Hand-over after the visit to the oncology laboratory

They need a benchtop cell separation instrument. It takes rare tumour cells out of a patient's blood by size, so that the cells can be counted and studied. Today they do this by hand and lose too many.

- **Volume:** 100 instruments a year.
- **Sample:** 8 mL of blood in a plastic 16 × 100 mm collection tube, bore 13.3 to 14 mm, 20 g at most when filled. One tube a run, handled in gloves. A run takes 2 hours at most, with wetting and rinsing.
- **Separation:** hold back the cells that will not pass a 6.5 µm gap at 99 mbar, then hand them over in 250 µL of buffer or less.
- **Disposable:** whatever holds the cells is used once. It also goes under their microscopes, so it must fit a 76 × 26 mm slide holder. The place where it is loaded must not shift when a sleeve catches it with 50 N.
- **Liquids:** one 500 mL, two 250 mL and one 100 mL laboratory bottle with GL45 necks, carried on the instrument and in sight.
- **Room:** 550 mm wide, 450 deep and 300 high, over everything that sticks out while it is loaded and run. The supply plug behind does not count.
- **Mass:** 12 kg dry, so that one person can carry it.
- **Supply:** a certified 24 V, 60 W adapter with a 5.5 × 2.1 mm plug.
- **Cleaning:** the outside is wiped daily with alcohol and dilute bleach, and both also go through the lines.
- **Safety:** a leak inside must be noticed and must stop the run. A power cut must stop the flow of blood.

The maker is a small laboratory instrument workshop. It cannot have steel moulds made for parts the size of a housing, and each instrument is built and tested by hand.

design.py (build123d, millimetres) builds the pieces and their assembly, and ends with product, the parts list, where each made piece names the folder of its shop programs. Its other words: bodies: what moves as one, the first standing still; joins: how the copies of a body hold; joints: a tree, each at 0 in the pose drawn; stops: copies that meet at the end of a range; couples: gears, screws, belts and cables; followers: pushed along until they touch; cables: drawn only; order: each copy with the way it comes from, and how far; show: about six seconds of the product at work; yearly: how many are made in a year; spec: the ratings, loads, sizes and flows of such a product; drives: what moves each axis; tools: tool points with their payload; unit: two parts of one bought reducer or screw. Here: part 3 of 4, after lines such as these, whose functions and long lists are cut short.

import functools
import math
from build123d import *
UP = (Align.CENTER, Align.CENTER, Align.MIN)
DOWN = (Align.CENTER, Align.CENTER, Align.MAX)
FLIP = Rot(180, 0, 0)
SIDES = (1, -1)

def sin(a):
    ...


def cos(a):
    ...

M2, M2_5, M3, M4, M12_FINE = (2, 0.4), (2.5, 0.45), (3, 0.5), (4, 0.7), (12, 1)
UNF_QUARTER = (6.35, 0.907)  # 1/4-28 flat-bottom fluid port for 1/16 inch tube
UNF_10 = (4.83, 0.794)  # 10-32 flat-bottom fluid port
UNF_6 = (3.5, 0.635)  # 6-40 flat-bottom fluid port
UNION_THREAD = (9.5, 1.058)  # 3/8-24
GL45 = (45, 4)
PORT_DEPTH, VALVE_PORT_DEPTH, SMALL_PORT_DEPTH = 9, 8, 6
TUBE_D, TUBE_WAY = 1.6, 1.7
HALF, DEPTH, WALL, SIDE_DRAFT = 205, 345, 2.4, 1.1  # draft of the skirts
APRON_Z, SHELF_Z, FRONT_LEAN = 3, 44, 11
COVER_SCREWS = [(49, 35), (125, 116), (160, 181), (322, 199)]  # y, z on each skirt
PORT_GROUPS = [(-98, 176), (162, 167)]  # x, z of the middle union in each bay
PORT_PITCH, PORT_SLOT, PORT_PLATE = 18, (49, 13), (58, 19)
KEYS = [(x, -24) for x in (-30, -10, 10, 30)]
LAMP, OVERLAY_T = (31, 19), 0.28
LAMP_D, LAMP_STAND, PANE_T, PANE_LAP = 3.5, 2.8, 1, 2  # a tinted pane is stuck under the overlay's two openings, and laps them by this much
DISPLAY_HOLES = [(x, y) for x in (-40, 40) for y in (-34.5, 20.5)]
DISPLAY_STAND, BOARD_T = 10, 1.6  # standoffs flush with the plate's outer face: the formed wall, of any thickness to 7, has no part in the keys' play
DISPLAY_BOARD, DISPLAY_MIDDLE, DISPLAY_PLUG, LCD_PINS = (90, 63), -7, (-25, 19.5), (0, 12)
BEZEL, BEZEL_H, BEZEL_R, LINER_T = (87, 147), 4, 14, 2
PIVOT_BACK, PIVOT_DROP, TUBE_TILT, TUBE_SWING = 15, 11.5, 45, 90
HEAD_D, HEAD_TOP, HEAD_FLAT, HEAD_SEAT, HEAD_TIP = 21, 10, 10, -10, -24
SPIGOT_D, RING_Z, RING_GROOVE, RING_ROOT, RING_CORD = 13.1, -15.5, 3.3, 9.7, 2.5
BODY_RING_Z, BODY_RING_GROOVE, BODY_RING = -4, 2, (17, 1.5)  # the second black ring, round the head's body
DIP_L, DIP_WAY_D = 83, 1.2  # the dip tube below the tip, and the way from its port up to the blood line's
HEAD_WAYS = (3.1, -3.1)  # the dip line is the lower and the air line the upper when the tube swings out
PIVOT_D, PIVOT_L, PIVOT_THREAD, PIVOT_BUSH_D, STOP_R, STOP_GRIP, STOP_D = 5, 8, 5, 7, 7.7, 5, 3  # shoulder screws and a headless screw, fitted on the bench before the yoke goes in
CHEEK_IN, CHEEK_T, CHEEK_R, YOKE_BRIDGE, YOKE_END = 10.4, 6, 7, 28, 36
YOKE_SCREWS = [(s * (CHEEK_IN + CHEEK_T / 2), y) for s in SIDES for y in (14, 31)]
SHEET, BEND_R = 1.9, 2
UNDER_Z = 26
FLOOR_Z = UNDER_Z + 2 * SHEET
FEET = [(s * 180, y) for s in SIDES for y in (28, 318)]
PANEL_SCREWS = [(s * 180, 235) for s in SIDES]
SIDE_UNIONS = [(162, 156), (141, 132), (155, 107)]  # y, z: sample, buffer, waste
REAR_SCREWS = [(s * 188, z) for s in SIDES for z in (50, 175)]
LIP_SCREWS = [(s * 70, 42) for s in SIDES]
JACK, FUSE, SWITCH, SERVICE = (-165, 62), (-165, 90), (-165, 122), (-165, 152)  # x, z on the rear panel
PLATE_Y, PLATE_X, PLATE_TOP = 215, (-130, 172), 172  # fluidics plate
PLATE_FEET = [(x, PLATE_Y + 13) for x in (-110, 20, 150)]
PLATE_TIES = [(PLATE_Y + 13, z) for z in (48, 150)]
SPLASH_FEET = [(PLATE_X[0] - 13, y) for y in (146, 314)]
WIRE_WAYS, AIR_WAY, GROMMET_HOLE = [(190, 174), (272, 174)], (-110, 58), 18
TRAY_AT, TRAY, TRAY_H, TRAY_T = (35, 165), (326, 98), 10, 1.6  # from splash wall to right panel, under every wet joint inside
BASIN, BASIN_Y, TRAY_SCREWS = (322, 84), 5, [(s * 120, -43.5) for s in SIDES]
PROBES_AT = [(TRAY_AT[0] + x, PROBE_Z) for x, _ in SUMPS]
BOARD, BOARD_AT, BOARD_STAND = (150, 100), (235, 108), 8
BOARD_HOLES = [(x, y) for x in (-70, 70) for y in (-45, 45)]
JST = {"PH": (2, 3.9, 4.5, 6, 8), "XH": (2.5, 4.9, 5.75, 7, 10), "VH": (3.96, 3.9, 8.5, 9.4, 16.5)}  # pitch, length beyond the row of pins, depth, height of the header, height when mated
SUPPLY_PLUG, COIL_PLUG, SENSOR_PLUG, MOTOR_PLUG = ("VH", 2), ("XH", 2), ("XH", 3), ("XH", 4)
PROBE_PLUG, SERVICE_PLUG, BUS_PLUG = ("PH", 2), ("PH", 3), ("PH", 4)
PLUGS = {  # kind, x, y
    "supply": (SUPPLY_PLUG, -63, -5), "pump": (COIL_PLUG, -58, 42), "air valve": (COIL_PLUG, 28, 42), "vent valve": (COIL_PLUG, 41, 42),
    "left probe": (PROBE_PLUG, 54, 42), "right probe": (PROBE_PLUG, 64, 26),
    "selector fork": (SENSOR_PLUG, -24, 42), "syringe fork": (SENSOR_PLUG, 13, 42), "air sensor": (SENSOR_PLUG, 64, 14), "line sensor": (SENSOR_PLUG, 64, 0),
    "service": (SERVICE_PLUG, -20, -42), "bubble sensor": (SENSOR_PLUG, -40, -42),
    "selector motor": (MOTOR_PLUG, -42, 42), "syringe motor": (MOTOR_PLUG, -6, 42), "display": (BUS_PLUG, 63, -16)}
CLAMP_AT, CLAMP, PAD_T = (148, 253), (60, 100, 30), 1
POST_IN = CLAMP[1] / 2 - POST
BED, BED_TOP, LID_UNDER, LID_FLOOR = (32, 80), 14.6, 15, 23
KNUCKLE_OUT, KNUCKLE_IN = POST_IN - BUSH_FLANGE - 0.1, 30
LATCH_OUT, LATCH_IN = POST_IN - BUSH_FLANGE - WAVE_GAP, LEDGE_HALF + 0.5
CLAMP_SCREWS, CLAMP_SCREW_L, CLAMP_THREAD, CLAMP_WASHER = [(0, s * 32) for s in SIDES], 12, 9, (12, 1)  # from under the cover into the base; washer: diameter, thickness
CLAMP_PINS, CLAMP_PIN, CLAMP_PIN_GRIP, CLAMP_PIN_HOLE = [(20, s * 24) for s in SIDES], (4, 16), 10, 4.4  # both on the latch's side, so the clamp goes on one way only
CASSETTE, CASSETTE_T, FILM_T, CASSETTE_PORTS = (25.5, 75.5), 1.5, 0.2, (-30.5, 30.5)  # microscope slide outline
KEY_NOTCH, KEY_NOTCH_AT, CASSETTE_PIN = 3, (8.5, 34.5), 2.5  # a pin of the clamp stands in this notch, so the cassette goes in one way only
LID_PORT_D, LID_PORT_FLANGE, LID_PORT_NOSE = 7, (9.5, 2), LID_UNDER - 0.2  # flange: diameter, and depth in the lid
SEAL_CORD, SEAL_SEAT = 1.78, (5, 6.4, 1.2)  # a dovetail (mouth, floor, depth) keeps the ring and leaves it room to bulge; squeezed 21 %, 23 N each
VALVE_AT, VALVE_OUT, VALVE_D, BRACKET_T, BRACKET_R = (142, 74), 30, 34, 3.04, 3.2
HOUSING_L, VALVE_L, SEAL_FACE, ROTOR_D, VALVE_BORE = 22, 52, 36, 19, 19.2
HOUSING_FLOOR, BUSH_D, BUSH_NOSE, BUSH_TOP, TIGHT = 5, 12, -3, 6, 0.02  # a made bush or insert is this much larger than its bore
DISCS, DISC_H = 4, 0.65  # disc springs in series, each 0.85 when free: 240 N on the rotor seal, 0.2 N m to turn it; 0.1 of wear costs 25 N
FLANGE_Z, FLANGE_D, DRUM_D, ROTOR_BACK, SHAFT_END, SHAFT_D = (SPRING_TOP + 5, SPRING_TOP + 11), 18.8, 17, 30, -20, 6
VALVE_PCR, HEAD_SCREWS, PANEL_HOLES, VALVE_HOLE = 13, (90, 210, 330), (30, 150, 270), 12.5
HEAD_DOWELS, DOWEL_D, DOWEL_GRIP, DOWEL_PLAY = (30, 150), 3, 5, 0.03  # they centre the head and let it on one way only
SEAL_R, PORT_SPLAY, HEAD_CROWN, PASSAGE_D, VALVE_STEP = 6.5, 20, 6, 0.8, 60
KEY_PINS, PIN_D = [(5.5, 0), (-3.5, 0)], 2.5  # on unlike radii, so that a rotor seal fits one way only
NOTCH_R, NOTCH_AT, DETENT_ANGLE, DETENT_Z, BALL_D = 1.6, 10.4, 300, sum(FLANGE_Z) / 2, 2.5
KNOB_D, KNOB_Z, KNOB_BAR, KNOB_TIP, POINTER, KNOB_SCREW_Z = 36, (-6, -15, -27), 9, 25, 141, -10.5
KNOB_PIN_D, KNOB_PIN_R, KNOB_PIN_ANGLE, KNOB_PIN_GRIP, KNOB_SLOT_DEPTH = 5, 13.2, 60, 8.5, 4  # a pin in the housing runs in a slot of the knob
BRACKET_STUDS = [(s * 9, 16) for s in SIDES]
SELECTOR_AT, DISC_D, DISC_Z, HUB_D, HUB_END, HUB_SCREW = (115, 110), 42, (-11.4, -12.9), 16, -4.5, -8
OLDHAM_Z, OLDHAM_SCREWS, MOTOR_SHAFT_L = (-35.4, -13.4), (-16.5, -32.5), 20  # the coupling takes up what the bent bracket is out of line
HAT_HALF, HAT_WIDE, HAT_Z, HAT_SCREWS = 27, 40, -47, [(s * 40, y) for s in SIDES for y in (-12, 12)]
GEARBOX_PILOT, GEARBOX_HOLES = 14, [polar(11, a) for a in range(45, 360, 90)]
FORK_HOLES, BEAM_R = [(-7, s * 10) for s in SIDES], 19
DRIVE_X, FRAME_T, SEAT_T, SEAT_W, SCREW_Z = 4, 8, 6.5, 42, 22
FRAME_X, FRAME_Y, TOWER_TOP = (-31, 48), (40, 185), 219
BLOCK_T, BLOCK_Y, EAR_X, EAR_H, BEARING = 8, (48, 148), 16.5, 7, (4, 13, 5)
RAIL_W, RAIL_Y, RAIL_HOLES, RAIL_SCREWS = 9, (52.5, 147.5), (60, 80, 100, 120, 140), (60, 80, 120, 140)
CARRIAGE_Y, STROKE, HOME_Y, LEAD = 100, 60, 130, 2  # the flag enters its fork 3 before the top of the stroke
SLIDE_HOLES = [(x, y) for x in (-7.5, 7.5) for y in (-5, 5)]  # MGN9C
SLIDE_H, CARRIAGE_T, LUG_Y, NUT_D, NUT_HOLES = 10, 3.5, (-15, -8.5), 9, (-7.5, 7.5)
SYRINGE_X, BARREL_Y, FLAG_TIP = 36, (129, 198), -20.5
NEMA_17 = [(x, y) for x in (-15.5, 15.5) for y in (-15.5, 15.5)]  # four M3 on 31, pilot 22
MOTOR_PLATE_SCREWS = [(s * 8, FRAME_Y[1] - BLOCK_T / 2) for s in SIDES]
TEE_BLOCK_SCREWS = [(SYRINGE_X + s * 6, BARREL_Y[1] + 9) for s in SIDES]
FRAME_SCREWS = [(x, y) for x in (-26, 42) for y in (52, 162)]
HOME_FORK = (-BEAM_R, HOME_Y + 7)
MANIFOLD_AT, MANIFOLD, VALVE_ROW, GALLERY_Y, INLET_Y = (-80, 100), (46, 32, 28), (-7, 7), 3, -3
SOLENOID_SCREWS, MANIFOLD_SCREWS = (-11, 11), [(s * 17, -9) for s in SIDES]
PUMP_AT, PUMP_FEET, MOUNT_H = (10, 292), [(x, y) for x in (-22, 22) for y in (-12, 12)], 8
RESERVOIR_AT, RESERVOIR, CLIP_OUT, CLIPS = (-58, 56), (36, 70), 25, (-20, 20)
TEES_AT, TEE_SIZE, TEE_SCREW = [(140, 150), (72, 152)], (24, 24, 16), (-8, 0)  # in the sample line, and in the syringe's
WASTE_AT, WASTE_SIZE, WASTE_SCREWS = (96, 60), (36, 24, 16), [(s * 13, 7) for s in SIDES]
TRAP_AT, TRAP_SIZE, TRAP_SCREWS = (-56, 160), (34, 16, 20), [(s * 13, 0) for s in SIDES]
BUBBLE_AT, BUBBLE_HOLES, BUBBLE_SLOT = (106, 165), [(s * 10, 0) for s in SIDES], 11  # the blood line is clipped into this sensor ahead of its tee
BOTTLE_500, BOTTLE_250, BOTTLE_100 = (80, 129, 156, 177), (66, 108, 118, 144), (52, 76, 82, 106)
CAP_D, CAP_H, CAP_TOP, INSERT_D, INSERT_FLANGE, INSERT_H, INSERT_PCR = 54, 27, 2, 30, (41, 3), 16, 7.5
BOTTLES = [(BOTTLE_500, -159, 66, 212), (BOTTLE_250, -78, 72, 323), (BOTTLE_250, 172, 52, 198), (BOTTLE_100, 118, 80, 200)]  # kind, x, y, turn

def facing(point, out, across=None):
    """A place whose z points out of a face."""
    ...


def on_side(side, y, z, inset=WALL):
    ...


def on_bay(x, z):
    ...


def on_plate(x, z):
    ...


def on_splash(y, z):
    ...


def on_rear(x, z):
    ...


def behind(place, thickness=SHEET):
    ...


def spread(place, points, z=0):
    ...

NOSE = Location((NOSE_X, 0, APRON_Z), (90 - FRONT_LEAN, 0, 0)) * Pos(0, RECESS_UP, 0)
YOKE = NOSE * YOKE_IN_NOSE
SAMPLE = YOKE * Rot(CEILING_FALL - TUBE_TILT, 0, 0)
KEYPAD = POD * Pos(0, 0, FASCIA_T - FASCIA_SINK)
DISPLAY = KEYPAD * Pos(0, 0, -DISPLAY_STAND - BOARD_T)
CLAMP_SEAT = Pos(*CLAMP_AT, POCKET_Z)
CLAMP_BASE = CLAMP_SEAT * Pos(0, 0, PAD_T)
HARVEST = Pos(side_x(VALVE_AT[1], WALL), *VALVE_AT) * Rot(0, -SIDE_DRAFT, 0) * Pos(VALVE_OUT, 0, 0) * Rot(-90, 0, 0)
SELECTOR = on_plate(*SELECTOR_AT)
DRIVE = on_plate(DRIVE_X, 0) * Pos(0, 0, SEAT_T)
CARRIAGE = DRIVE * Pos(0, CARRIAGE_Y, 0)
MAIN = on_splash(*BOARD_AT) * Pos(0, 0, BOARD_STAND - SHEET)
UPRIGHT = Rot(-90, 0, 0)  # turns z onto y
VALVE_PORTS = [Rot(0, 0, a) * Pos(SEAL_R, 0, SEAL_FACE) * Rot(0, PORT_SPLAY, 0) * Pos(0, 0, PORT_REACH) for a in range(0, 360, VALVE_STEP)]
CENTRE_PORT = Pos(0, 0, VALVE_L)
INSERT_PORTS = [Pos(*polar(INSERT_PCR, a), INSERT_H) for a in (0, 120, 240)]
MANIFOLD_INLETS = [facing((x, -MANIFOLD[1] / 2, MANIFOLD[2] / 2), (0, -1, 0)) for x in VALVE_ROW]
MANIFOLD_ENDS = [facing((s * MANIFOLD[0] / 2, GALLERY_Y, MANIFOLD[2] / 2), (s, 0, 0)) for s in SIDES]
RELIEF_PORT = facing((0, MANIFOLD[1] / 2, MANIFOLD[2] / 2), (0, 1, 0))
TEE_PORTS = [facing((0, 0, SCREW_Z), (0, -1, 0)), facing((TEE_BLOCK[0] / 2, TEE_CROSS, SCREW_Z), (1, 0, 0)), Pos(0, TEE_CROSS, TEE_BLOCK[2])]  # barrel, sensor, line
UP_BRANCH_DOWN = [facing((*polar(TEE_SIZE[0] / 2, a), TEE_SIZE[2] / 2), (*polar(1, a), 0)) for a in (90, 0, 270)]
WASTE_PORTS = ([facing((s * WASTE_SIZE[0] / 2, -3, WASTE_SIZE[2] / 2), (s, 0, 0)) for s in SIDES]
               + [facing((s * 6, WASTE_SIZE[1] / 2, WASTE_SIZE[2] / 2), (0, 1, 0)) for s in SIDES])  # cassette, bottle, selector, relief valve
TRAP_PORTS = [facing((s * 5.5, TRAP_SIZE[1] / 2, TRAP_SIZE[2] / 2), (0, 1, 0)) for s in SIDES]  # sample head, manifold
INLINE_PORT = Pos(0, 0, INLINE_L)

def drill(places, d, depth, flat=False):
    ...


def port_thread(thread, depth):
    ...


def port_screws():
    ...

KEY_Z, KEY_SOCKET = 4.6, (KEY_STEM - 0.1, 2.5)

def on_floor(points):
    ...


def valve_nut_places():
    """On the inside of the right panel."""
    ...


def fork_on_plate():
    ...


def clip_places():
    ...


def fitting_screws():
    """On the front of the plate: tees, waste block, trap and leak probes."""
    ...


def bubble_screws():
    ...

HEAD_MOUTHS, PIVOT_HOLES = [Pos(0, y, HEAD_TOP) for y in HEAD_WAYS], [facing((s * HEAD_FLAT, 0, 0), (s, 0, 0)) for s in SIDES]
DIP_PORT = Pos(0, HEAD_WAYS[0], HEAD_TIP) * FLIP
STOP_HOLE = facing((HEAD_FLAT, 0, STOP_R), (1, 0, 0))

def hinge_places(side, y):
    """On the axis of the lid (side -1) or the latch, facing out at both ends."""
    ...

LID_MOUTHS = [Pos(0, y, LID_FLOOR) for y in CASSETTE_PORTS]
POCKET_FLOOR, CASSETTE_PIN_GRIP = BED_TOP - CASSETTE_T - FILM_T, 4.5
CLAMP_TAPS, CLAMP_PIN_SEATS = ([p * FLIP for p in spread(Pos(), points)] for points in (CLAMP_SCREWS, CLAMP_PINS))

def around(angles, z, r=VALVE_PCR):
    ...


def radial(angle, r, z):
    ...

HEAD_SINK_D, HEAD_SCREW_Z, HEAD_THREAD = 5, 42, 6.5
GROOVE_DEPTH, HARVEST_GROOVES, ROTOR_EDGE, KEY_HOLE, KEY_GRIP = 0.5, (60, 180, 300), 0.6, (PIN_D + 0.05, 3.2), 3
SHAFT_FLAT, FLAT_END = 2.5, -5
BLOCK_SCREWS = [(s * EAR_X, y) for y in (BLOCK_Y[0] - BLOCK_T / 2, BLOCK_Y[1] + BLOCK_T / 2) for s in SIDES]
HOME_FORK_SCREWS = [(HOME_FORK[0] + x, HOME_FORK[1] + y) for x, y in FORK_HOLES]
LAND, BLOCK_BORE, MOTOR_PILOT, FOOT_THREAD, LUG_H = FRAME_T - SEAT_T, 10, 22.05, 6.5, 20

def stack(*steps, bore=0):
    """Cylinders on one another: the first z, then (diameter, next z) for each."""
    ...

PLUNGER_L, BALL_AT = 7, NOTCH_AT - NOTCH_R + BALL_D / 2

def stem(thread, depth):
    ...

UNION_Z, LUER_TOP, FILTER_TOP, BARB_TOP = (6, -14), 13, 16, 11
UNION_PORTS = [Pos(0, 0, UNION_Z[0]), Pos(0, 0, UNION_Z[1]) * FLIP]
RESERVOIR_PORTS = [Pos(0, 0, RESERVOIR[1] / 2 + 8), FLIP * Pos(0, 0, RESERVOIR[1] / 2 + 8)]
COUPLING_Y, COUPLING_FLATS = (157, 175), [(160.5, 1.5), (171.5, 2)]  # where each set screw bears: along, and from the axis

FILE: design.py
def make_rocker_switch():
    with BuildPart() as switch:
        Box(21, 15, 2, align=UP)
        Box(19, 12.7, 11, align=DOWN)
        with Locations(*[(s * 3.5, 0, -11) for s in SIDES]):
            Box(0.8, 4.8, 6.1, align=DOWN)
        with BuildSketch(Plane.XZ):
            Polygon((-8.3, 2), (8.3, 2), (8.3, 5), (-8.3, 3), align=None)
        extrude(amount=5, both=True)
    return switch.part


def make_service_socket():
    with BuildPart() as socket:
        add(stack(-14, (6, -9), (8, 0), (11, 2), (8, 8)))
        drill([Pos(0, 0, 8)], 5.5, 6, flat=True)
    return socket.part


# ---------------------------------------------------------------- where each copy stands
def on_screw(y):
    return DRIVE * Pos(0, y, SCREW_Z) * UPRIGHT


def plug_at(use):
    return MAIN * Pos(*PLUGS[use][1:], BOARD_T)


def plugs_of(kind):
    return [plug_at(use) for use in PLUGS if PLUGS[use][0] == kind]


BOARD_PLUGS = {SUPPLY_PLUG: "Supply plug", COIL_PLUG: "Two pole plug", SENSOR_PLUG: "Three pole plug", MOTOR_PLUG: "Four pole plug",
               PROBE_PLUG: "Probe plug", SERVICE_PLUG: "Service plug", BUS_PLUG: "Display lead plug"}
VALVES = [HARVEST, SELECTOR]
BAY_UNIONS = [on_bay(x + k * PORT_PITCH, z) * Pos(0, 0, -WALL) for x, z in PORT_GROUPS for k in (-1, 0, 1)]
WALL_UNIONS = [on_side(1, y, z) for y, z in SIDE_UNIONS]
BEARING_SEATS = [on_screw(BLOCK_Y[0]), on_screw(BLOCK_Y[1]) * Rot(0, 180, 0)]
SYRINGE_BLOCK = DRIVE * Pos(SYRINGE_X, BARREL_Y[1], 0)
AIR_BLOCK = on_plate(*MANIFOLD_AT)
SOLENOIDS = spread(AIR_BLOCK, [(x, 0) for x in VALVE_ROW], MANIFOLD[2])
VESSEL = facing((RESERVOIR_AT[0], PLATE_Y + SHEET + CLIP_OUT, RESERVOIR_AT[1]), (1, 0, 0))
AIR_FILTER_PORTS = [AIR_BLOCK * MANIFOLD_INLETS[1], VESSEL * RESERVOIR_PORTS[0]]
SAMPLE_TEE, RELIEF_TEE = ([on_plate(*tee) * p for p in UP_BRANCH_DOWN] for tee in TEES_AT)
WASTE = [on_plate(*WASTE_AT) * p for p in WASTE_PORTS]
TRAP = [on_plate(*TRAP_AT) * p for p in TRAP_PORTS]
PUMP = Pos(*PUMP_AT, FLOOR_Z + MOUNT_H)
STANDS = [Location((x, y, SHELF_Z), (0, 0, turn)) for _, x, y, turn in BOTTLES]
RIMS = [stand * Pos(0, 0, kind[3]) for stand, (kind, *_) in zip(STANDS, BOTTLES)]

PLACES = {
    "Cover": [Pos()],
    "Recess liner": [NOSE],
    "Overlay": [KEYPAD],
    "Display window": [KEYPAD],
    "Fascia plate": [KEYPAD],

    "Display standoff": [p * FLIP for p in spread(KEYPAD, DISPLAY_HOLES)],
    "Display board": [DISPLAY],
    "Display screw": [p * FLIP for p in spread(DISPLAY, DISPLAY_HOLES)],
    "LCD": [DISPLAY * Pos(0, 0, BOARD_T)],
    "Key switch": spread(DISPLAY, KEYS, BOARD_T),
    "Key plunger": spread(DISPLAY, KEYS, BOARD_T),
    "Key": spread(DISPLAY, KEYS, BOARD_T + KEY_Z),
    "Lamp": [DISPLAY * Pos(*LAMP, BOARD_T + LAMP_STAND)],
    "Left port plate": [on_bay(*PORT_GROUPS[0]) * Pos(0, 0, -WALL - SHEET)],
    "Port plate": [on_bay(*PORT_GROUPS[1]) * Pos(0, 0, -WALL - SHEET)],
    "Port plate screw": port_screws(),
    "Bay union": BAY_UNIONS,
    "Side union": WALL_UNIONS,
    "Bay back nut": [behind(p) for p in BAY_UNIONS],
    "Side back nut": [behind(p) for p in WALL_UNIONS],
    "Bay tube nut": [p * UNION_PORTS[0] for p in BAY_UNIONS] + [BAY_UNIONS[k] * UNION_PORTS[1] for k in (0, 2, 3, 4)],
    "Side tube nut": [p * end for end in UNION_PORTS for p in WALL_UNIONS],
    "Yoke": [YOKE],
    "Yoke plate": [YOKE * Pos(0, 0, PIVOT_DROP + LINER_T)],
    "Yoke screw": spread(YOKE, YOKE_SCREWS, PIVOT_DROP + LINER_T + SHEET),
    "Pivot bush": [YOKE * facing((s * (CHEEK_IN + CHEEK_T), 0, 0), (s, 0, 0)) for s in SIDES],
    "Friction washer": [YOKE * facing((s * (HEAD_FLAT + PIVOT_L - 0.55), 0, 0), (s, 0, 0)) for s in SIDES],
    "Sample head": [SAMPLE],
    "Pivot screw, thread lock": [SAMPLE * p for p in PIVOT_HOLES],
    "Swing stop pin": [SAMPLE * STOP_HOLE],
    "Tube O-ring": [SAMPLE * Pos(0, 0, RING_Z)],
    "Body O-ring": [SAMPLE * Pos(0, 0, BODY_RING_Z)],
    "Head nut": [SAMPLE * p for p in HEAD_MOUTHS],
    "Dip tube nut": [SAMPLE * DIP_PORT],
    "Blood tube": [SAMPLE * Pos(0, 0, HEAD_SEAT)],
    "Blood": [SAMPLE * Pos(0, 0, HEAD_SEAT)],
    "Base": [Pos()],
    "Right panel": [Pos()],
    "Left panel": [Pos()],
    "Panel weld nut": [behind(on_side(s, y, z)) for s in SIDES for y, z in COVER_SCREWS],
    "Panel nut": [behind(on_rear(*at), 2 * SHEET) for at in REAR_SCREWS],
    "Rear panel": [Pos()],
    "Base nut": on_floor(FEET + PANEL_SCREWS) + [behind(on_rear(*at), 2 * SHEET) for at in LIP_SCREWS],
    "Foot": spread(Pos(), FEET, UNDER_Z),
    "Foot screw": [p * FLIP for p in spread(Pos(), FEET, UNDER_Z - 6)],
    "Panel screw": [p * FLIP for p in spread(Pos(), PANEL_SCREWS, UNDER_Z)],
    "Cover screw": [on_side(s, y, z, 0) for s in SIDES for y, z in COVER_SCREWS],
    "Rear screw": [on_rear(*at) for at in REAR_SCREWS + LIP_SCREWS],
    "Floor screw": [behind(p) for p in on_floor(PLATE_FEET + SPLASH_FEET)],
    "Tie screw": [on_splash(*at) for at in PLATE_TIES],
    "Supply jack": [on_rear(*JACK)],
    "Service socket": [on_rear(*SERVICE)],
    "Socket nut": [behind(on_rear(*at)) for at in (JACK, SERVICE)],
    "Fuse holder": [on_rear(*FUSE)],
    "Fuse nut": [behind(on_rear(*FUSE))],
    "Power switch": [on_rear(*SWITCH)],
    "Splash wall": [Pos()],
    "Splash wall nut": spread(Pos(), SPLASH_FEET, FLOOR_Z + SHEET),
    "Board standoff": spread(on_splash(*BOARD_AT), BOARD_HOLES, -SHEET),
    "Grommet": [on_splash(*at) for at in WIRE_WAYS] + [on_plate(*AIR_WAY)],
    "Main board": [MAIN],
    "Board screw": spread(MAIN, BOARD_HOLES, BOARD_T),
    **{name: plugs_of(kind) for kind, name in BOARD_PLUGS.items()},
    "Display plug": [DISPLAY * Pos(*DISPLAY_PLUG) * FLIP],
    "Drip tray": [Pos(*TRAY_AT, FLOOR_Z + 0.1)],
    "Tray standoff": spread(Pos(*TRAY_AT), TRAY_SCREWS, FLOOR_Z - SHEET),
    "Tray screw": spread(Pos(*TRAY_AT), TRAY_SCREWS, FLOOR_Z - SHEET + TRAY_H + TRAY_T),
    "Fluidics plate": [Pos()],
    "Plate nut": spread(Pos(), PLATE_FEET, FLOOR_Z + SHEET) + [behind(on_splash(*at), 2 * SHEET) for at in PLATE_TIES],
    "Small plate nut": spread(SELECTOR, HAT_SCREWS) + [behind(p) for p in spread(fork_on_plate(), FORK_HOLES) + clip_places() + fitting_screws() + bubble_screws()],
    "Clamp pad": [CLAMP_SEAT],
    "Clamp base": [CLAMP_BASE],
    "Clamp base pin": [CLAMP_BASE * p * Pos(0, 0, -CLAMP_PIN_GRIP) for p in CLAMP_PIN_SEATS],
    "Clamp base screw": [behind(p, WALL) for p in spread(CLAMP_SEAT, CLAMP_SCREWS)],
    "Clamp lid": [CLAMP_BASE],
    "Latch": [CLAMP_BASE],
    "Hinge pin": [CLAMP_BASE * p * Pos(0, 0, -16) for s in SIDES for p in hinge_places(s, CLAMP[1] / 2)],
    "Lid bush": [CLAMP_BASE * p for p in hinge_places(-1, KNUCKLE_OUT)],
    "Latch bush": [CLAMP_BASE * p for p in hinge_places(1, LATCH_OUT)],
    "Latch washer": [CLAMP_BASE * p for p in hinge_places(1, POST_IN - 0.55)],
    "Lid port": [CLAMP_BASE * Pos(0, y, 0) for y in CASSETTE_PORTS],
    "Face seal": [CLAMP_BASE * Pos(0, y, (BED_TOP + LID_PORT_NOSE + SEAL_SEAT[2]) / 2) for y in CASSETTE_PORTS],
    "Lid nut": [CLAMP_BASE * p for p in LID_MOUTHS],
    "Cassette pin": [CLAMP_BASE * Pos(*KEY_NOTCH_AT, POCKET_FLOOR - CASSETTE_PIN_GRIP)],
    "Cassette body": [CLAMP_BASE * Pos(0, 0, BED_TOP - CASSETTE_T)],
    "Cassette cover": [CLAMP_BASE * Pos(0, 0, POCKET_FLOOR)],
    "Valve bracket": [HARVEST],
    "Bracket stud": [HARVEST * facing((BRACKET_T - VALVE_OUT, y, z), (-1, 0, 0)) for y, z in BRACKET_STUDS],
    "Bracket nut": valve_nut_places(),
    "Valve housing": VALVES,
    "Valve bush": VALVES,
    "Disc spring": [valve * Pos(0, 0, BUSH_TOP + (k + k % 2) * DISC_H) * Rot(180 * (k % 2), 0, 0) for valve in VALVES for k in range(DISCS)],
    "Thrust bearing seat": VALVES,
    "Thrust bearing race": VALVES,
    "Valve shaft": VALVES,
    "Rotor pin": [p for valve in VALVES for p in spread(valve, KEY_PINS, ROTOR_BACK - KEY_GRIP)],
    "Harvest rotor seal": [HARVEST],
    "Selector rotor seal": [SELECTOR],
    "Head dowel": [valve * p for valve in VALVES for p in around(HEAD_DOWELS, HOUSING_L - DOWEL_GRIP)],
    "Stator ring": VALVES,
    "Harvest head": [HARVEST],
    "Selector head": [SELECTOR],
    "Head screw": [valve * p for valve in VALVES for p in around(HEAD_SCREWS, HEAD_SCREW_Z)],
    "Harvest valve screw": [HARVEST * p * FLIP for p in around(PANEL_HOLES, -BRACKET_T)],
    "Selector screw": [SELECTOR * p * FLIP for p in around(PANEL_HOLES, -SHEET)],
    "Harvest port nut": [HARVEST * p for p in VALVE_PORTS],
    "Selector port nut": [SELECTOR * p for p in VALVE_PORTS + [CENTRE_PORT]],
    "Detent": [HARVEST * radial(DETENT_ANGLE, VALVE_BORE / 2 + 0.1 + PLUNGER_L, DETENT_Z)],
    "Detent ball": [HARVEST * radial(DETENT_ANGLE, BALL_AT, DETENT_Z)],
    "Knob": [HARVEST],
    "Knob set screw, thread lock": [HARVEST * radial(270, SHAFT_FLAT + 12, KNOB_SCREW_Z)],
    "Valve stop pin": [HARVEST * p * FLIP for p in around([KNOB_PIN_ANGLE], KNOB_PIN_GRIP, KNOB_PIN_R)],
    "Index hub": [SELECTOR],
    "Hub set screw, thread lock": [SELECTOR * radial(270, SHAFT_FLAT + 5, HUB_SCREW)],
    "Selector coupling": [SELECTOR],
    "Selector set screw, thread lock": [SELECTOR * radial(270, SHAFT_FLAT + 5, z) for z in OLDHAM_SCREWS],
    "Motor bracket": [SELECTOR],
    "Motor bracket screw": [p * FLIP for p in spread(SELECTOR, HAT_SCREWS, -2 * SHEET)],
    "Selector motor": [SELECTOR * Pos(0, 0, HAT_Z - SHEET)],
    "Selector motor shaft": [SELECTOR * Pos(0, 0, HAT_Z - SHEET)],
    "Gearbox screw": spread(SELECTOR, GEARBOX_HOLES, HAT_Z),
    "Index sensor": [fork_on_plate()],
    "Index sensor screw": spread(fork_on_plate(), FORK_HOLES, 3),
    "Drive frame": [DRIVE],
    "Frame screw": [behind(p) for p in spread(on_plate(DRIVE_X, 0), FRAME_SCREWS)],
    "Guide rail": [DRIVE],
    "Guide block": [CARRIAGE],
    "Rail screw": spread(DRIVE, [(0, y) for y in RAIL_SCREWS], 3),
    "Bearing block": BEARING_SEATS,
    "Bearing block screw": spread(DRIVE, BLOCK_SCREWS, EAR_H),
    "Bearing outer ring": [p * FLIP for p in BEARING_SEATS],
    "Bearing inner ring": [p * FLIP for p in BEARING_SEATS],
    "Lead screw": [on_screw(0)],
    "Lead nut": [on_screw(CARRIAGE_Y + LUG_Y[0])],
    "Lead nut screw": [p * FLIP for p in spread(on_screw(CARRIAGE_Y + LUG_Y[0]), [(x, 0) for x in NUT_HOLES], -3.5)],
    "Carriage": [CARRIAGE],
    "Carriage screw": spread(CARRIAGE, SLIDE_HOLES, SLIDE_H + CARRIAGE_T),
    "Coupling": [on_screw(0)],
    "Coupling set screw, thread lock": [on_screw(0) * radial(270, flat + 5, z) for z, flat in COUPLING_FLATS],
    "Motor plate": [on_screw(FRAME_Y[1])],
    "Motor plate screw": [p * FLIP for p in spread(DRIVE, MOTOR_PLATE_SCREWS, -SEAT_T)],
    "Syringe motor": [on_screw(FRAME_Y[1]) * FLIP],
    "Syringe motor shaft": [on_screw(FRAME_Y[1]) * FLIP],
    "Syringe motor screw": spread(on_screw(FRAME_Y[1]) * FLIP, NEMA_17, BLOCK_T),
    "Home sensor": [DRIVE * Pos(*HOME_FORK, LAND)],
    "Home sensor screw": spread(DRIVE, HOME_FORK_SCREWS, LAND + 3),
    "Syringe block": [SYRINGE_BLOCK],
    "Syringe block screw": [p * FLIP for p in spread(DRIVE, TEE_BLOCK_SCREWS, -SEAT_T)],
    "Syringe barrel": [SYRINGE_BLOCK * TEE_PORTS[0] * FLIP],
    "Syringe plunger": [CARRIAGE * Pos(SYRINGE_X, LUG_Y[1], SCREW_Z) * UPRIGHT],
    "Plunger screw": [CARRIAGE * facing((SYRINGE_X, LUG_Y[0], SCREW_Z), (0, -1, 0))],
    "Syringe nut": [SYRINGE_BLOCK * TEE_PORTS[2]],
    "Line pressure sensor": [SYRINGE_BLOCK * TEE_PORTS[1]],
    "Manifold": [AIR_BLOCK],
    "Manifold screw": [behind(p) for p in spread(AIR_BLOCK, MANIFOLD_SCREWS)],
    "Solenoid valve": SOLENOIDS[:1],
    "Vent valve": SOLENOIDS[1:],
    "Solenoid screw": [p * Pos(0, y, 4) for p in SOLENOIDS for y in SOLENOID_SCREWS],
    "Manifold nut": [AIR_BLOCK * p for p in (MANIFOLD_INLETS[0], MANIFOLD_ENDS[0])],
    "Air pressure sensor": [AIR_BLOCK * MANIFOLD_ENDS[1]],
    "Relief valve": [AIR_BLOCK * RELIEF_PORT],
    "Air adapter": AIR_FILTER_PORTS,
    "Air filter": [p * Pos(0, 0, LUER_TOP) for p in AIR_FILTER_PORTS],
    "Hose barb": [AIR_FILTER_PORTS[1] * Pos(0, 0, LUER_TOP + FILTER_TOP)],
    "Reservoir": [VESSEL],
    "Reservoir nut": [VESSEL * RESERVOIR_PORTS[1]],
    "Reservoir clip": clip_places(),
    "Clip screw": [p * Pos(0, 0, 3) for p in clip_places()],
    "Tee": [on_plate(*tee) for tee in TEES_AT],
    "Waste block": [on_plate(*WASTE_AT)],
    "Check valve": [SAMPLE_TEE[1], WASTE[0]],
    "Liquid relief valve": [RELIEF_TEE[1]],
    "Liquid trap": [on_plate(*TRAP_AT)],
    "Leak probe": [on_plate(*probe) for probe in PROBES_AT],
    "Bubble sensor": [on_plate(*BUBBLE_AT)],
    "Bubble sensor screw": [p * Pos(0, 0, 3) for p in bubble_screws()],
    "Tee nut": [p * INLINE_PORT for p in (SAMPLE_TEE[1], RELIEF_TEE[1], WASTE[0])] + SAMPLE_TEE[::2] + RELIEF_TEE[::2] + WASTE[1:] + TRAP,
    "Tee screw": [p * Pos(0, 0, TEE_SIZE[2]) for p in fitting_screws()],
    "Air pump": [PUMP],
    "Pump mount": spread(Pos(*PUMP_AT), PUMP_FEET, FLOOR_Z),
    "Pump screw, thread lock": [behind(p) for p in spread(Pos(*PUMP_AT), PUMP_FEET, FLOOR_Z)],
    "Waste bottle": STANDS[:1],
    "Reagent bottle": STANDS[1:3],
    "Priming bottle": STANDS[3:],
    "Cap insert": RIMS,
    "Bottle cap": [p * Pos(0, 0, INSERT_FLANGE[1] + CAP_TOP) for p in RIMS],
    "Vent adapter": [p * INSERT_PORTS[0] for p in RIMS],
    "Vent filter": [p * INSERT_PORTS[0] * Pos(0, 0, LUER_TOP) for p in RIMS],
    "Cap nut": [p * INSERT_PORTS[1] for p in RIMS],
    "Cap plug": [RIMS[1] * INSERT_PORTS[2]],
    "Port plug": [RIMS[k] * INSERT_PORTS[2] for k in (0, 2, 3)],
}


def copies(name, piece):
    return [place * piece for place in PLACES[name]]


# ---------------------------------------------------------------- what each piece is
def at(place, x=0, y=0, z=0):
    return [round(v, 3) for v in (place * Pos(x, y, z)).position]


def way(place, x=0, y=0, z=1):
    return [round(v, 5) for v in (place * Pos(x, y, z)).position - place.position]


def made(folder, material, finish, **more):
    return {"folder": folder, "material": material, "finish": finish, **more}


def bought(name, finish=None, material=None, grams=None, threads=None, **more):
    return {k: v for k, v in {"bought": name, "finish": finish, "material": material, "grams": grams, "threads": threads, **more}.items() if v}


def thread(male, size, mouth, length):
    return {"male": male, "d": size[0], "pitch": size[1], "from": at(mouth), "to": at(mouth, z=-length)}


def stem_thread(size=UNF_QUARTER, depth=PORT_DEPTH):
    return [thread(True, size, Pos(), stem(size, depth))]


def port_threads(places):
    return [thread(False, UNF_QUARTER, p, port_thread(UNF_QUARTER, PORT_DEPTH)) for p in places]


def bottle(size, kind, grams):
    return bought(f"borosilicate laboratory bottle {size}, GL45", "clear", "glass", grams, [thread(True, GL45, Pos(0, 0, kind[3] - 2), 14)])


CASE_STEEL, SHEET_ALLOY, BAR_ALLOY, CASE_PAINT, TAN = "steel DC01", "aluminium 5052-H32", "aluminium 6061-T6", "#e3e8ee paint", "#b98f62 plastic"
STEPPER = "stepper motor NEMA 17 x 34, 1.8 deg, 0.26 N m, 1 A, with short shaft 5 x 20"
GEAR_MOTOR = "geared stepper motor NEMA 11, 0.67 A, planetary 19:1, 0.9 N m at its output, shaft 6 x 20"
SCREW_SET = "lead screw Tr6 x 2 P1 with machined ends and anti-backlash nut"
SYRINGE = "glass syringe 1 mL, 60 mm stroke, PTFE plunger"
UNION = bought("bulkhead union 1/4-28", "white plastic", "PTFE", 2.5, port_threads(UNION_PORTS) + [thread(True, UNION_THREAD, Pos(), -UNION_Z[1])])
BACK_NUT = bought("union back nut 3/8-24", "white plastic", "PA6", 0.4, [thread(False, UNION_THREAD, FLIP, 4)])
QUARTER_NUT = bought("tube nut 1/4-28 with ferrule", TAN, "PPS-GF40", 1.2, stem_thread())
VALVE_PORT_NUT = bought("flat-bottom tube nut 10-32 with flangeless ferrule", TAN, "PPS-GF40", 0.8, stem_thread(UNF_10, VALVE_PORT_DEPTH))
LUER_ADAPTER = bought("adapter 1/4-28 to female Luer", "#e6e6ea plastic", "PP", 0.6, stem_thread())
FILTER = bought("disc vent filter, 17 mm PTFE membrane 0.2 um in a housing 24 across, Luer", "#e4ebf0 plastic", "PP", 2)
HINGE_BUSH = bought("flanged plain bush 4 x 5.5 x 6", "black plastic", "acetal (POM)", 0.1)
THRUST_BEARING = bought("stainless thrust ball bearing F6-14M", "stainless steel", "stainless steel 420", 1.8)
KEY_SWITCH = bought("tactile switch 6 x 6 x 7, 3.5 N, with snap dome", "black plastic", "PBT-GF30", 0.2)
PLUNGER = "short spring ball plunger M4 x 7, 10 N, with locking patch"
DISPLAY_LEAD_END = bought("JST PH header and plug, 4 poles, 2 A", "white plastic", "PA6", 0.5)
LIGHT_FORK = bought("slotted optical home switch 6 mm, 5 V", "black plastic", "PC", 3)
PIECES = {
    "Cover": made("cover", "ABS V0", "#eef1f4 paint"),
    "Recess liner": made("liner", "ABS V0", "#7c8086 plastic"),
    "Overlay": made("overlay", "PET", "#eef1f4 plastic"),
    "Display window": made("display_window", "PC", "#3f8f12 plastic"),
    "Fascia plate": made("fascia_plate", SHEET_ALLOY, "aluminium"),
    "Display standoff": bought("STANDOFF M3x10"),
    "Display board": made("display_board", "FR4", "green"),
    "Display screw": bought("ISO7380 M3x6"),
    "LCD": bought("chip-on-glass LCD 84 x 31, four lines, I2C, 5 V, with backlight", "#3f8f12 plastic", "glass", 35),
    "Key switch": KEY_SWITCH,
    "Key plunger": KEY_SWITCH,
    "Key": made("key", "acetal (POM)", "#dfe3e8 plastic"),
    "Lamp": bought("LED 3", "#27402c plastic"),
    "Left port plate": made("left_port_plate", SHEET_ALLOY, "#55585c paint"),
    "Port plate": made("port_plate", SHEET_ALLOY, "#55585c paint"),
    "Port plate screw": bought("ISO7380 M3x6"),
    "Bay union": UNION,
    "Side union": UNION,
    "Bay back nut": BACK_NUT,
    "Side back nut": BACK_NUT,
    "Bay tube nut": QUARTER_NUT,
    "Side tube nut": QUARTER_NUT,
    "Yoke": made("yoke", BAR_ALLOY, "#151618 paint"),
    "Yoke plate": made("yoke_plate", SHEET_ALLOY, "aluminium"),
    "Yoke screw": bought("ISO7380 M3x8"),
    "Pivot bush": bought("flanged plain bush 5 x 7 x 7", "black plastic", "acetal (POM)", 0.2),
    "Friction washer": bought("wave spring 5.3 x 9, 1.2 high when free, 50 N at 0.6", "stainless steel", "stainless steel 316", 0.2),
    "Sample head": made("sample_head", "stainless steel 316", "stainless steel"),
    "Pivot screw, thread lock": bought("shoulder screw 5 x 8 with thread M4 x 5, black stainless", "blackened steel", "stainless steel 303", 3, [thread(True, M4, Pos(), PIVOT_THREAD)]),
    "Swing stop pin": bought("slotted headless screw with shank ISO 2342 M3 x 10, with locking patch", "stainless steel", "stainless steel 303", 0.5, [thread(True, M3, Pos(), STOP_GRIP)]),
    "Tube O-ring": bought("O-ring 9.5 x 2.5, EPDM 70 Shore A", "black rubber", "rubber EPDM", 0.2),
    "Body O-ring": bought("ORING 17x1.5", "black rubber", "rubber EPDM"),
    "Head nut": bought("tube nut 6-40 with ferrule", "black plastic", "PPS-GF40", 0.2, stem_thread(UNF_6, SMALL_PORT_DEPTH)),
    "Dip tube nut": bought("hexagon tube nut 6-40 with ferrule, 4 across flats", "stainless steel", "stainless steel 316", 0.4, stem_thread(UNF_6, SMALL_PORT_DEPTH)),
    "Blood tube": bought("blood collection tube 16 x 100, bore 13.3 to 14", "clear", "PET", 6),
    "Blood": bought("blood sample 8 mL", "#9c0d18 plastic", None, 9, prop=True),
    "Base": made("base", CASE_STEEL, CASE_PAINT),
    "Right panel": made("right_panel", CASE_STEEL, CASE_PAINT),
    "Left panel": made("left_panel", CASE_STEEL, CASE_PAINT),
    "Panel weld nut": bought("square weld nut DIN 928 M4", "steel", "mild steel S235", 1, [thread(False, M4, FLIP, 3.5)]),
    "Panel nut": bought("CLINCH M4"),
    "Rear panel": made("rear_panel", CASE_STEEL, CASE_PAINT),
    "Base nut": bought("CLINCH M4"),
    "Foot": bought("rubber foot 23 x 26 with steel washer", "black rubber", "rubber NR", 11),
    "Foot screw": bought("ISO7380 M4x12"),
    "Panel screw": bought("ISO7380 M4x6"),
    "Cover screw": bought("ISO7380 M4x8", "stainless steel"),
    "Rear screw": bought("ISO7380 M4x6", "stainless steel"),
    "Floor screw": bought("ISO7380 M4x6"),
    "Tie screw": bought("ISO7380 M4x6"),
    "Supply jack": bought("JACK 5.5x2.1"),  # the mains adapter that plugs in here is left out
    "Service socket": bought("M8 panel socket, 3 poles", "nickel", "brass C360", 5, [thread(True, (8, 1), Pos(), 9)]),
    "Socket nut": bought("ISO4035 M8x1"),
    "Fuse holder": bought("panel fuse holder with fuse 5 x 20, T 2 A", "black plastic", "PBT-GF30 V0", 7, [thread(True, M12_FINE, Pos(), 10)]),
    "Fuse nut": bought("ISO4035 M12x1"),
    "Power switch": bought("SWITCH rocker"),
    "Splash wall": made("splash_wall", SHEET_ALLOY, "aluminium"),
    "Splash wall nut": bought("CLINCH M4"),
    "Board standoff": bought("STANDOFF M3x8"),
    "Grommet": bought("grommet 18 x 13", "black rubber", "rubber EPDM", 1),
    "Main board": made("main_board", "FR4", "green"),
    "Board screw": bought("ISO7380 M3x6"),
    "Supply plug": bought("JST VH header and plug, 2 poles, 10 A", "white plastic", "PA6", 1.5),
    "Two pole plug": bought("JST XH header and plug, 2 poles, 3 A", "white plastic", "PA6", 0.5),
    "Three pole plug": bought("JST XH header and plug, 3 poles, 3 A", "white plastic", "PA6", 0.6),
    "Four pole plug": bought("JST XH header and plug, 4 poles, 3 A", "white plastic", "PA6", 0.8),
    "Probe plug": bought("JST PH header and plug, 2 poles, 2 A", "white plastic", "PA6", 0.3),
    "Service plug": bought("JST PH header and plug, 3 poles, 2 A", "white plastic", "PA6", 0.4),
    "Display lead plug": DISPLAY_LEAD_END,
    "Display plug": DISPLAY_LEAD_END,
    "Drip tray": made("drip_tray", "PP", "#d9dcd6 plastic"),
    "Tray standoff": bought("STANDOFF M4x10"),
    "Tray screw": bought("ISO7380 M4x6"),
    "Fluidics plate": made("fluidics_plate", SHEET_ALLOY, "aluminium"),
    "Plate nut": bought("CLINCH M4"),
    "Small plate nut": bought("CLINCH M3"),
    "Clamp pad": made("clamp_pad", "rubber EPDM", "black rubber"),
    "Clamp base": made("clamp_base", BAR_ALLOY, "aluminium"),
    "Clamp base pin": bought("ISO2338 4x16", "stainless steel"),
    "Clamp base screw": bought("button head screw M4 x 12 with captive washer 12 x 1 and nylon locking patch", "stainless steel", "stainless steel 304", 2.4,
                               [thread(True, M4, Pos(), CLAMP_SCREW_L - CLAMP_WASHER[1])]),  # seated with 0.4 N m, for the plastic's sake
    "Clamp lid": made("clamp_lid", BAR_ALLOY, "aluminium"),
    "Latch": made("latch", BAR_ALLOY, "aluminium"),
    "Hinge pin": bought("ISO2338 4x16", "stainless steel"),
    "Lid bush": HINGE_BUSH,
    "Latch bush": HINGE_BUSH,
    "Latch washer": bought("wave spring 4.3 x 9, 1.2 high when free, 12 N at 0.6", "stainless steel", "stainless steel 316", 0.1),
    "Lid port": made("lid_port", "stainless steel 316", "stainless steel"),
    "Face seal": bought("ORING 1.78x1.78", "black rubber", "rubber EPDM"),  # drawn not yet squeezed
    "Lid nut": bought("tube nut 6-40 with ferrule", "stainless steel", "stainless steel 316", 1, stem_thread(UNF_6, SMALL_PORT_DEPTH)),
    "Cassette pin": bought("ISO2338 2.5x6", "stainless steel"),
    "Cassette body": made("cassette_body", "PC", "clear"),
    "Cassette cover": made("cassette_cover", "PC", "clear"),
    "Valve bracket": made("valve_bracket", SHEET_ALLOY, "aluminium"),
    "Bracket stud": bought("STUD M4x12"),
    "Bracket nut": bought("ISO10511 M4"),
    "Valve housing": made("valve_housing", "stainless steel 303", "chrome"),
    "Valve bush": made("valve_bush", "phosphor bronze", "bronze"),
    "Disc spring": bought("disc spring DIN 2093 B 12.5 x 6.2 x 0.5", "stainless steel", "stainless spring steel 301", 0.4),
    "Thrust bearing seat": THRUST_BEARING,
    "Thrust bearing race": THRUST_BEARING,
    "Valve shaft": made("valve_shaft", "stainless steel 303", "stainless steel"),
    "Rotor pin": bought("ISO2338 2.5x6", "stainless steel"),
    "Harvest rotor seal": made("harvest_rotor", "PTFE", "#3a3a3c plastic"),
    "Selector rotor seal": made("selector_rotor", "PTFE", "#3a3a3c plastic"),
    "Head dowel": bought("ISO2338 3x24", "stainless steel"),
    "Stator ring": made("stator_ring", "PPS-GF40", TAN),
    "Harvest head": made("harvest_head", "PPS-GF40", TAN),
    "Selector head": made("selector_head", "PPS-GF40", TAN),
    "Head screw": bought("ISO4762 M2.5x25", "stainless steel"),
    "Harvest valve screw": bought("ISO7380 M3x8"),
    "Selector screw": bought("ISO7380 M3x6"),
    "Harvest port nut": VALVE_PORT_NUT,
    "Selector port nut": VALVE_PORT_NUT,
    "Detent": bought(PLUNGER, "stainless steel", "stainless steel 303", 0.5, [thread(True, M4, Pos(), PLUNGER_L)]),
    "Detent ball": bought(PLUNGER, "stainless steel", "stainless steel 420"),
    "Knob": made("knob", BAR_ALLOY, "chrome"),
    "Knob set screw, thread lock": bought("ISO4026 M4x12"),
    "Valve stop pin": bought("ISO2338 5x18", "stainless steel"),
    "Index hub": made("index_hub", BAR_ALLOY, "aluminium"),
    "Hub set screw, thread lock": bought("ISO4026 M4x5"),
    "Selector coupling": bought("Oldham coupling 6 to 6, 16 x 22, 1 N m, for 1 mm and 3 deg out of line", "aluminium", "aluminium 7075-T6", 8, [thread(False, M3, radial(270, 8, z), 5) for z in OLDHAM_SCREWS]),
    "Selector set screw, thread lock": bought("ISO4026 M3x5"),
    "Motor bracket": made("motor_bracket", SHEET_ALLOY, "aluminium"),

    "Motor bracket screw": bought("ISO7380 M3x6"),
    "Selector motor": bought(GEAR_MOTOR, "blackened steel", "steel C45", 225, [thread(False, M3, p, 6) for p in spread(Pos(), GEARBOX_HOLES)]),
    "Selector motor shaft": bought(GEAR_MOTOR, "steel", "steel C45"),
    "Gearbox screw": bought("ISO7380 M3x6"),
    "Index sensor": LIGHT_FORK,
    "Index sensor screw": bought("ISO7380 M3x8"),
    "Drive frame": made("drive_frame", BAR_ALLOY, "aluminium"),
    "Frame screw": bought("ISO7380 M4x8"),
    "Guide rail": bought("profile rail MGN9 x 95 with block MGN9C", "steel", "stainless steel 420", 36),
    "Guide block": bought("profile rail MGN9 x 95 with block MGN9C", "steel", "stainless steel 420", 16, [thread(False, M3, p, 3) for p in spread(Pos(), SLIDE_HOLES, SLIDE_H)]),
    "Rail screw": bought("ISO4762 M3x8"),
    "Bearing block": made("bearing_block", BAR_ALLOY, "aluminium"),
    "Bearing block screw": bought("ISO4762 M3x12"),
    "Bearing outer ring": bought("BEARING 624"),
    "Bearing inner ring": bought("BEARING 624"),
    "Lead screw": bought(SCREW_SET, "stainless steel", "stainless steel 303", 24),
    "Lead nut": bought(SCREW_SET, "black plastic", "acetal (POM)", 4),
    "Lead nut screw": bought("ISO4762 M3x8"),
    "Carriage": made("carriage", BAR_ALLOY, "aluminium"),
    "Carriage screw": bought("ISO4762 M3x6"),
    "Coupling": bought("beam coupling 4 to 5, 16 x 18", "aluminium", "aluminium 7075-T6", 8, [thread(False, M3, radial(270, 8, z), 5.5) for z, _ in COUPLING_FLATS]),
    "Coupling set screw, thread lock": bought("ISO4026 M3x5"),
    "Motor plate": made("motor_plate", BAR_ALLOY, "aluminium"),
    "Motor plate screw": bought("ISO4762 M3x12"),
    "Syringe motor": bought(STEPPER, "blackened steel", "steel C45", 230, [thread(False, M3, p, 4.5) for p in spread(Pos(), NEMA_17)]),
    "Syringe motor shaft": bought(STEPPER, "steel", "steel C45"),
    "Syringe motor screw": bought("ISO4762 M3x12"),
    "Home sensor": LIGHT_FORK,
    "Home sensor screw": bought("ISO7380 M3x8"),
    "Syringe block": made("syringe_block", "PPS-GF40", TAN),
    "Syringe block screw": bought("ISO4762 M3x16"),
    "Syringe barrel": bought(SYRINGE, "clear", "glass", 12, [thread(True, UNF_QUARTER, FLIP, stem(UNF_QUARTER, PORT_DEPTH))]),
    "Syringe plunger": bought(SYRINGE, "stainless steel", "PTFE", 6, [thread(False, M3, FLIP, 4.5)]),
    "Plunger screw": bought("ISO4762 M3x10"),
    "Syringe nut": QUARTER_NUT,
    "Line pressure sensor": bought("gauge pressure sensor 0 to 2 bar, 5 V, 1/4-28", "stainless steel", "stainless steel 316", 12, stem_thread()),
    "Manifold": made("manifold", "acetal (POM)", "white plastic"),
    "Manifold screw": bought("ISO7380 M4x10"),
    "Solenoid valve": bought("diaphragm solenoid valve 10 mm, normally shut, 24 V 1.5 W, with face gasket", "black plastic", "PPS-GF40", 22),
    "Vent valve": bought("diaphragm solenoid valve 10 mm, normally open, 24 V 1.5 W, with face gasket", "black plastic", "PPS-GF40", 22),
    "Solenoid screw": bought("ISO4762 M2x8"),
    "Manifold nut": QUARTER_NUT,
    "Air pressure sensor": bought("gauge pressure sensor 0 to 350 mbar, 5 V, 1/4-28", "stainless steel", "stainless steel 316", 12, stem_thread()),
    "Relief valve": bought("air relief valve 200 mbar, 1/4-28", "blue plastic", "PP", 2, stem_thread()),
    "Air adapter": LUER_ADAPTER,
    "Air filter": FILTER,
    "Hose barb": bought("male Luer with barb for 3 mm hose", "#e6e6ea plastic", "PP", 0.4),
    "Reservoir": bought("air reservoir 55 mL, 1/4-28 ports", "#e4e6e0 plastic", "PP", 18, port_threads(RESERVOIR_PORTS)),
    "Reservoir nut": QUARTER_NUT,
    "Reservoir clip": bought("pipe clip 36", "black plastic", "PA6", 3),
    "Clip screw": bought("ISO7380 M3x8"),
    "Tee": bought("tee 1/4-28, 0.5 bore", TAN, "PPS-GF40", 10, port_threads(UP_BRANCH_DOWN)),
    "Waste block": bought("manifold with four ports 1/4-28, 1 bore", TAN, "PPS-GF40", 15, port_threads(WASTE_PORTS)),
    "Check valve": bought("inline check valve 1/4-28 female to male, opens at 15 mbar", TAN, "PPS-GF40", 3, stem_thread() + port_threads([INLINE_PORT])),
    "Liquid relief valve": bought("inline relief valve 1/4-28 male to female, opens at 1.4 bar", "blue plastic", "PPS-GF40", 3, stem_thread() + port_threads([INLINE_PORT])),
    "Liquid trap": bought("liquid trap 5 mL with PTFE membrane at its outlet, 1/4-28 ports", "#e4e6e0 plastic", "PP", 12, port_threads(TRAP_PORTS)),
    "Leak probe": bought("conductive leak probe with two stainless pins, 5 V", "black plastic", "PP", 4),
    "Bubble sensor": bought("optical bubble sensor for 1.6 mm tube, 5 V, open collector", "black plastic", "PC", 4),
    "Bubble sensor screw": bought("ISO7380 M3x8"),
    "Tee nut": QUARTER_NUT,
    "Tee screw": bought("ISO4762 M3x20"),
    "Air pump": bought("diaphragm air pump 24 V 3 W, brushless, 500 mbar", "black plastic", "PPS-GF40", 190, [thread(False, M3, p * FLIP, 7) for p in spread(Pos(), PUMP_FEET)]),
    "Pump mount": bought("rubber bobbin mount 8 x 8, M3", "black rubber", "rubber NR", 2, [thread(False, M3, FLIP, 5), thread(True, M3, Pos(0, 0, MOUNT_H + 5), 5)]),
    "Pump screw, thread lock": bought("ISO7380 M3x6"),
    "Waste bottle": bottle("500 mL", BOTTLE_500, 330),
    "Reagent bottle": bottle("250 mL", BOTTLE_250, 215),
    "Priming bottle": bottle("100 mL", BOTTLE_100, 130),
    "Cap insert": made("cap_insert", "PTFE", "white plastic"),
    "Bottle cap": bought("GL45 screw cap with 30 mm aperture", "#0b45d2 plastic", "PP", 17, [thread(False, GL45, Pos(0, 0, -CAP_TOP), CAP_H - CAP_TOP)]),
    "Vent adapter": LUER_ADAPTER,
    "Vent filter": FILTER,
    "Cap nut": bought("fingertight tube nut 1/4-28 with ferrule", TAN, "PPS-GF40", 1.5, stem_thread()),
    "Cap plug": bought("fingertight plug 1/4-28", TAN, "PPS-GF40", 1.5, stem_thread()),
    "Port plug": bought("flush plug 1/4-28", "white plastic", "PTFE", 0.5, stem_thread()),
}


# ---------------------------------------------------------------- tubes and wires
def leave(place, *heights, body="frame"):
    return [[body, at(place, z=z), way(place)] for z in heights]


def enter(place, *heights, body="frame"):
    return [[body, at(place, z=z), way(place, z=-1)] for z in heights]


def line(d, finish, *stretches):
    """Stretches are lists from leave and enter, or free points on the frame; there the line heads from the point before to the one after."""
    stops = [stop for s in stretches for stop in (s if isinstance(s, list) else [["frame", list(s), None]])]
    for before, stop, after in zip(stops, stops[1:], stops[2:]):
        if stop[2] is None:
            here = Vector(stop[1])
            stop[2] = [round(v, 4) for v in ((here - Vector(before[1])).normalized() + (Vector(after[1]) - here).normalized()).normalized()]
    return {"d": d, "finish": finish, "through": stops}


def tube(*stretches, finish="#cfd6da plastic"):
    return line(TUBE_D, finish, *stretches)


def dip(k):
    """From near the floor of a bottle up through its cap."""
    return leave(STANDS[k], 9, 40) + leave(RIMS[k] * INSERT_PORTS[1], -INSERT_H - 6, 14)


def service_loop(x, z, r, y_from, y_to, start, sweep):
    """Points of an open coil about an axis along y, one at each eighth of a turn; angles count anticlockwise as seen from the front."""
    steps = abs(sweep) // 45
    return [(x + r * cos(start + sweep * k / steps), y_from + (y_to - y_from) * k / steps, z + r * sin(start + sweep * k / steps)) for k in range(steps + 1)]


def harvest_port(angle):
    """Counted anticlockwise from the right, as seen from the knob."""
    return HARVEST * VALVE_PORTS[-angle // VALVE_STEP]


def selector_port(angle):
    return leave(SELECTOR * VALVE_PORTS[angle // VALVE_STEP], 0, 12)


def outer(union):
    return union * UNION_PORTS[0]


def inner(union):
    return union * UNION_PORTS[1]


def plug_top(place, kind, pole=None):
    """Where the whole lead leaves a plug, or the core of one pole, counted from 0."""
    (pitch, *_, mated), poles = JST[kind[0]], kind[1]
    return place * Pos(0 if pole is None else pitch * (pole - (poles - 1) / 2), 0, mated)


def wire(use, d, grommet, spot, *stretches):
    """From a plug on the main board up over its edge and through a grommet in the splash wall."""
    plug, hole = plug_at(use), on_splash(*WIRE_WAYS[grommet]) * Pos(*spot)
    (_, y0, z0), (_, y1, z1) = at(plug), at(hole)
    return line(d, "black rubber", leave(plug_top(plug, PLUGS[use][0]), 0), (-164 - (z1 - z0) / 8, (y0 + y1) / 2, (z0 + z1) / 2), enter(hole, 14, -6), *stretches)


def top_of(place, y, z):
    return enter(place * facing((0, y, z), (0, 1, 0)), 0)


def lead(finish, *stretches):
    return line(1.6, finish, *stretches)


def display_core(pole, colour):
    """AWG 26; the four run side by side through the service loop."""
    aside = JST[BUS_PLUG[0]][0] * (pole - 1.5)
    loop = [(-188 - aside, y, z) for y, z in ((168, 135), (190, 158), (214, 138), (222, 85), (246, 50), (280, 55), (296, 100), (294, 158))]
    return line(1.3, f"{colour} plastic", leave(plug_top(plug_at("display"), BUS_PLUG, pole), 0), (-174 - aside / 2, 170 - aside, 104), *loop,
                (-172, 274 + 0.8 * aside, 190 + 0.8 * aside), enter(plug_top(PLACES["Display plug"][0], BUS_PLUG, pole), 0))


# Lines are FEP, 1.6 outside: 0.5 bore from the sample tube to the side waste union and in the harvest line, 0.8 elsewhere. The red ones are clear, and full of blood.
# Separation (knob at 0): the air valve is open and the pump is pulsed to hold 114 mbar over the sample, 99 more than opens the waste check valve. Blood rises in the
#   dip line, passes the harvest valve, the cassette and the valve again, and goes to waste, at about 5 mL/h. The reservoir smooths the pump's strokes.
# The waste check valve keeps the bottle and the syringe's waste out of the cassette, and holds the 7 mbar with which a full tube would siphon.
# No air may reach the wetted gap, whose bubble point is 170 mbar or more. The bubble sensor sees the tube run empty 60 mm (12 uL) ahead of the tee: 9 s of blood, 2 s of
#   buffer. The air valve shuts and the vent lets the pressure off in 0.3 s, so the air stops short of the tee. A bubble in mid-run is met in the same way.
# Priming, rinsing and cleaning: the syringe draws from a bottle through the selector and delivers, at 2 mm/s or slower, through a check valve into the tee. This sweeps that air back
#   down the dip line into the vented sample tube; air pressure then drives the batch through the cassette as one unbroken column, until the sensor stops it again.
#   On this port the line sensor stops the syringe at 200 mbar (3.1 N on a tube whose vent is blocked). The manifold sees air only, and a trap stands between it and the tube.
# Harvest (knob at 60): the syringe pushes 0.21 mL of buffer backwards through the cassette and out of the short harvest line.
# Whatever is shut or clogged, the syringe's relief valve opens to waste at 1.4 bar.
# The second and the sixth bay union are spares. Lines and wires to the cover have service loops: they are connected with the cover 230 above its seat.
# Lines are drawn solid, and without the end that lies inside a fitting
DARK, RED = "#45494c plastic", "#7d1a30 plastic"
LID_PORTS = PLACES["Lid nut"]
TUBES = [
    # bottles to the bays: waste, buffer, cleaner, priming liquid
    tube(dip(0), (-147, 65, 263), (-136, 71, 269), (-125, 80, 258), (-122, 88, 229), (-118, 94, 192), enter(outer(BAY_UNIONS[0]), 13, 0), finish=DARK),
    tube(dip(1), (-73, 82, 245), (-65, 87, 252), (-58, 94, 242), (-63, 99, 220), (-76, 100.5, 190), enter(outer(BAY_UNIONS[2]), 12, 0), finish=DARK),
    tube(dip(2), (178, 50, 224), (179, 62, 228), (175, 80, 215), (167, 90, 188), enter(outer(BAY_UNIONS[4]), 13, 0)),
    tube(dip(3), (126, 74, 202), (132, 77, 218), (141, 83, 223), (148, 89, 211), (145, 93, 185), enter(outer(BAY_UNIONS[3]), 13, 0)),
    # harvest valve: sample, buffer, waste, cassette inlet and outlet (each over 50 longer than the open lid needs), harvest line
    tube(leave(outer(WALL_UNIONS[0]), 0, 13), (236, 167, 153), (244, 187, 134), (238, 212, 109), (224, 221, 95), enter(harvest_port(120), 12, 0), finish=DARK),
    tube(leave(outer(WALL_UNIONS[1]), 0, 13), (238, 150, 126), (252, 172, 114), (256, 193, 100), (251, 214, 76), (243, 217, 62), enter(harvest_port(300), 12, 0), finish=DARK),
    tube(leave(outer(WALL_UNIONS[2]), 0, 13), (237, 169, 108), (243, 199, 112), (244, 221, 106), (242, 220, 93), enter(harvest_port(60), 12, 0), finish=DARK),
    tube(leave(LID_PORTS[0], 0, 7, body="lid"), (160, 219, 245), (200, 198, 258), (246, 172, 248), (266, 166, 208), (261, 186, 162), (234, 229, 112), (216, 227, 81), enter(harvest_port(180), 12, 0), finish=RED),
    tube(leave(LID_PORTS[1], 0, 7, body="lid"), (162, 276, 245), (207, 247, 261), (257, 208, 250), (286, 181, 207), (288, 181, 164), (272, 202, 113), (258, 211, 81), enter(harvest_port(0), 12, 0), finish=DARK),
    tube(leave(harvest_port(240), 0, 12), (219, 214, 59), enter(Pos(216, 218, 50), 0)),
    # sample head: dip tube; its line through the bubble sensor and the tee to the right wall; air line, whose end is bent up clear of the blood in a level tube
    tube(enter(SAMPLE * DIP_PORT, DIP_L, 0, body="sample"), finish=RED),
    tube(leave(SAMPLE * HEAD_MOUTHS[0], 0, 7, body="sample"), (24, 70, 188), (27, 98, 191), *service_loop(38, 150, 28, 121, 133, 45, -270), (66, 152, 172), (84, 188, 167),
         leave(PLACES["Bubble sensor"][0] * facing((0, 0, BUBBLE_SLOT), (1, 0, 0)), -8, 8), (125, 205, 174), (132, 206, 185), enter(SAMPLE_TEE[0], 13, 0), finish=RED),
    tube(leave(SAMPLE_TEE[2], 0, 12), (144, 196, 116), (150, 178, 128), (151, 165, 147), enter(inner(WALL_UNIONS[0]), 14, 0), finish=RED),
    tube(leave(SAMPLE * Pos(0, -5.3, HEAD_TIP - 8) * Rot(-25, 0, 0), 0, body="sample"), leave(SAMPLE * Pos(0, HEAD_WAYS[1], 0), HEAD_TIP, 17, body="sample"), (21, 66, 196), (17, 102, 201),
         *service_loop(5, 162, 32, 132, 146, 135, 315), (-27, 166, 196), (-46, 195, 195), enter(TRAP[0], 13, 0)),
    tube(leave(TRAP[1], 0, 12), (-61, 194, 190), (-55, 178, 172), (-40, 178, 130), (-33, 191, 109), enter(AIR_BLOCK * MANIFOLD_ENDS[0], 13, 0)),
    # selector: harvest buffer, cleaner, priming liquid, buffer, rinse, waste, syringe
    tube(selector_port(0), (139, 141, 116), (153, 139, 128), enter(inner(WALL_UNIONS[1]), 13, 0)),
    tube(selector_port(60), (133, 138, 127), *service_loop(152, 86, 38, 132, 123, 90, -315), (146, 136, 140), (156, 156, 142), (162, 178, 150), enter(inner(BAY_UNIONS[4]), 16, 0)),
    tube(selector_port(120), (99, 139, 133), *service_loop(74, 90, 37, 131, 123, 135, 270), (100, 138, 150), (112, 168, 164), (134, 179, 164), enter(inner(BAY_UNIONS[3]), 15, 0)),
    tube(selector_port(180), (88, 142, 106), (50, 146, 80), *service_loop(-5, 95, 30, 146, 134, 270, -450), (-50, 146, 138), (-70, 172, 164), enter(inner(BAY_UNIONS[2]), 15, 0)),
    tube(selector_port(240), (106, 142, 80), (130, 146, 64), (172, 170, 80), (188, 178, 120), (194, 196, 145), enter(SAMPLE_TEE[1] * INLINE_PORT, 12, 0)),
    tube(selector_port(300), (129, 143, 87), (126, 156, 78), (113, 176, 85), (104, 196, 93), enter(WASTE[2], 12, 0)),
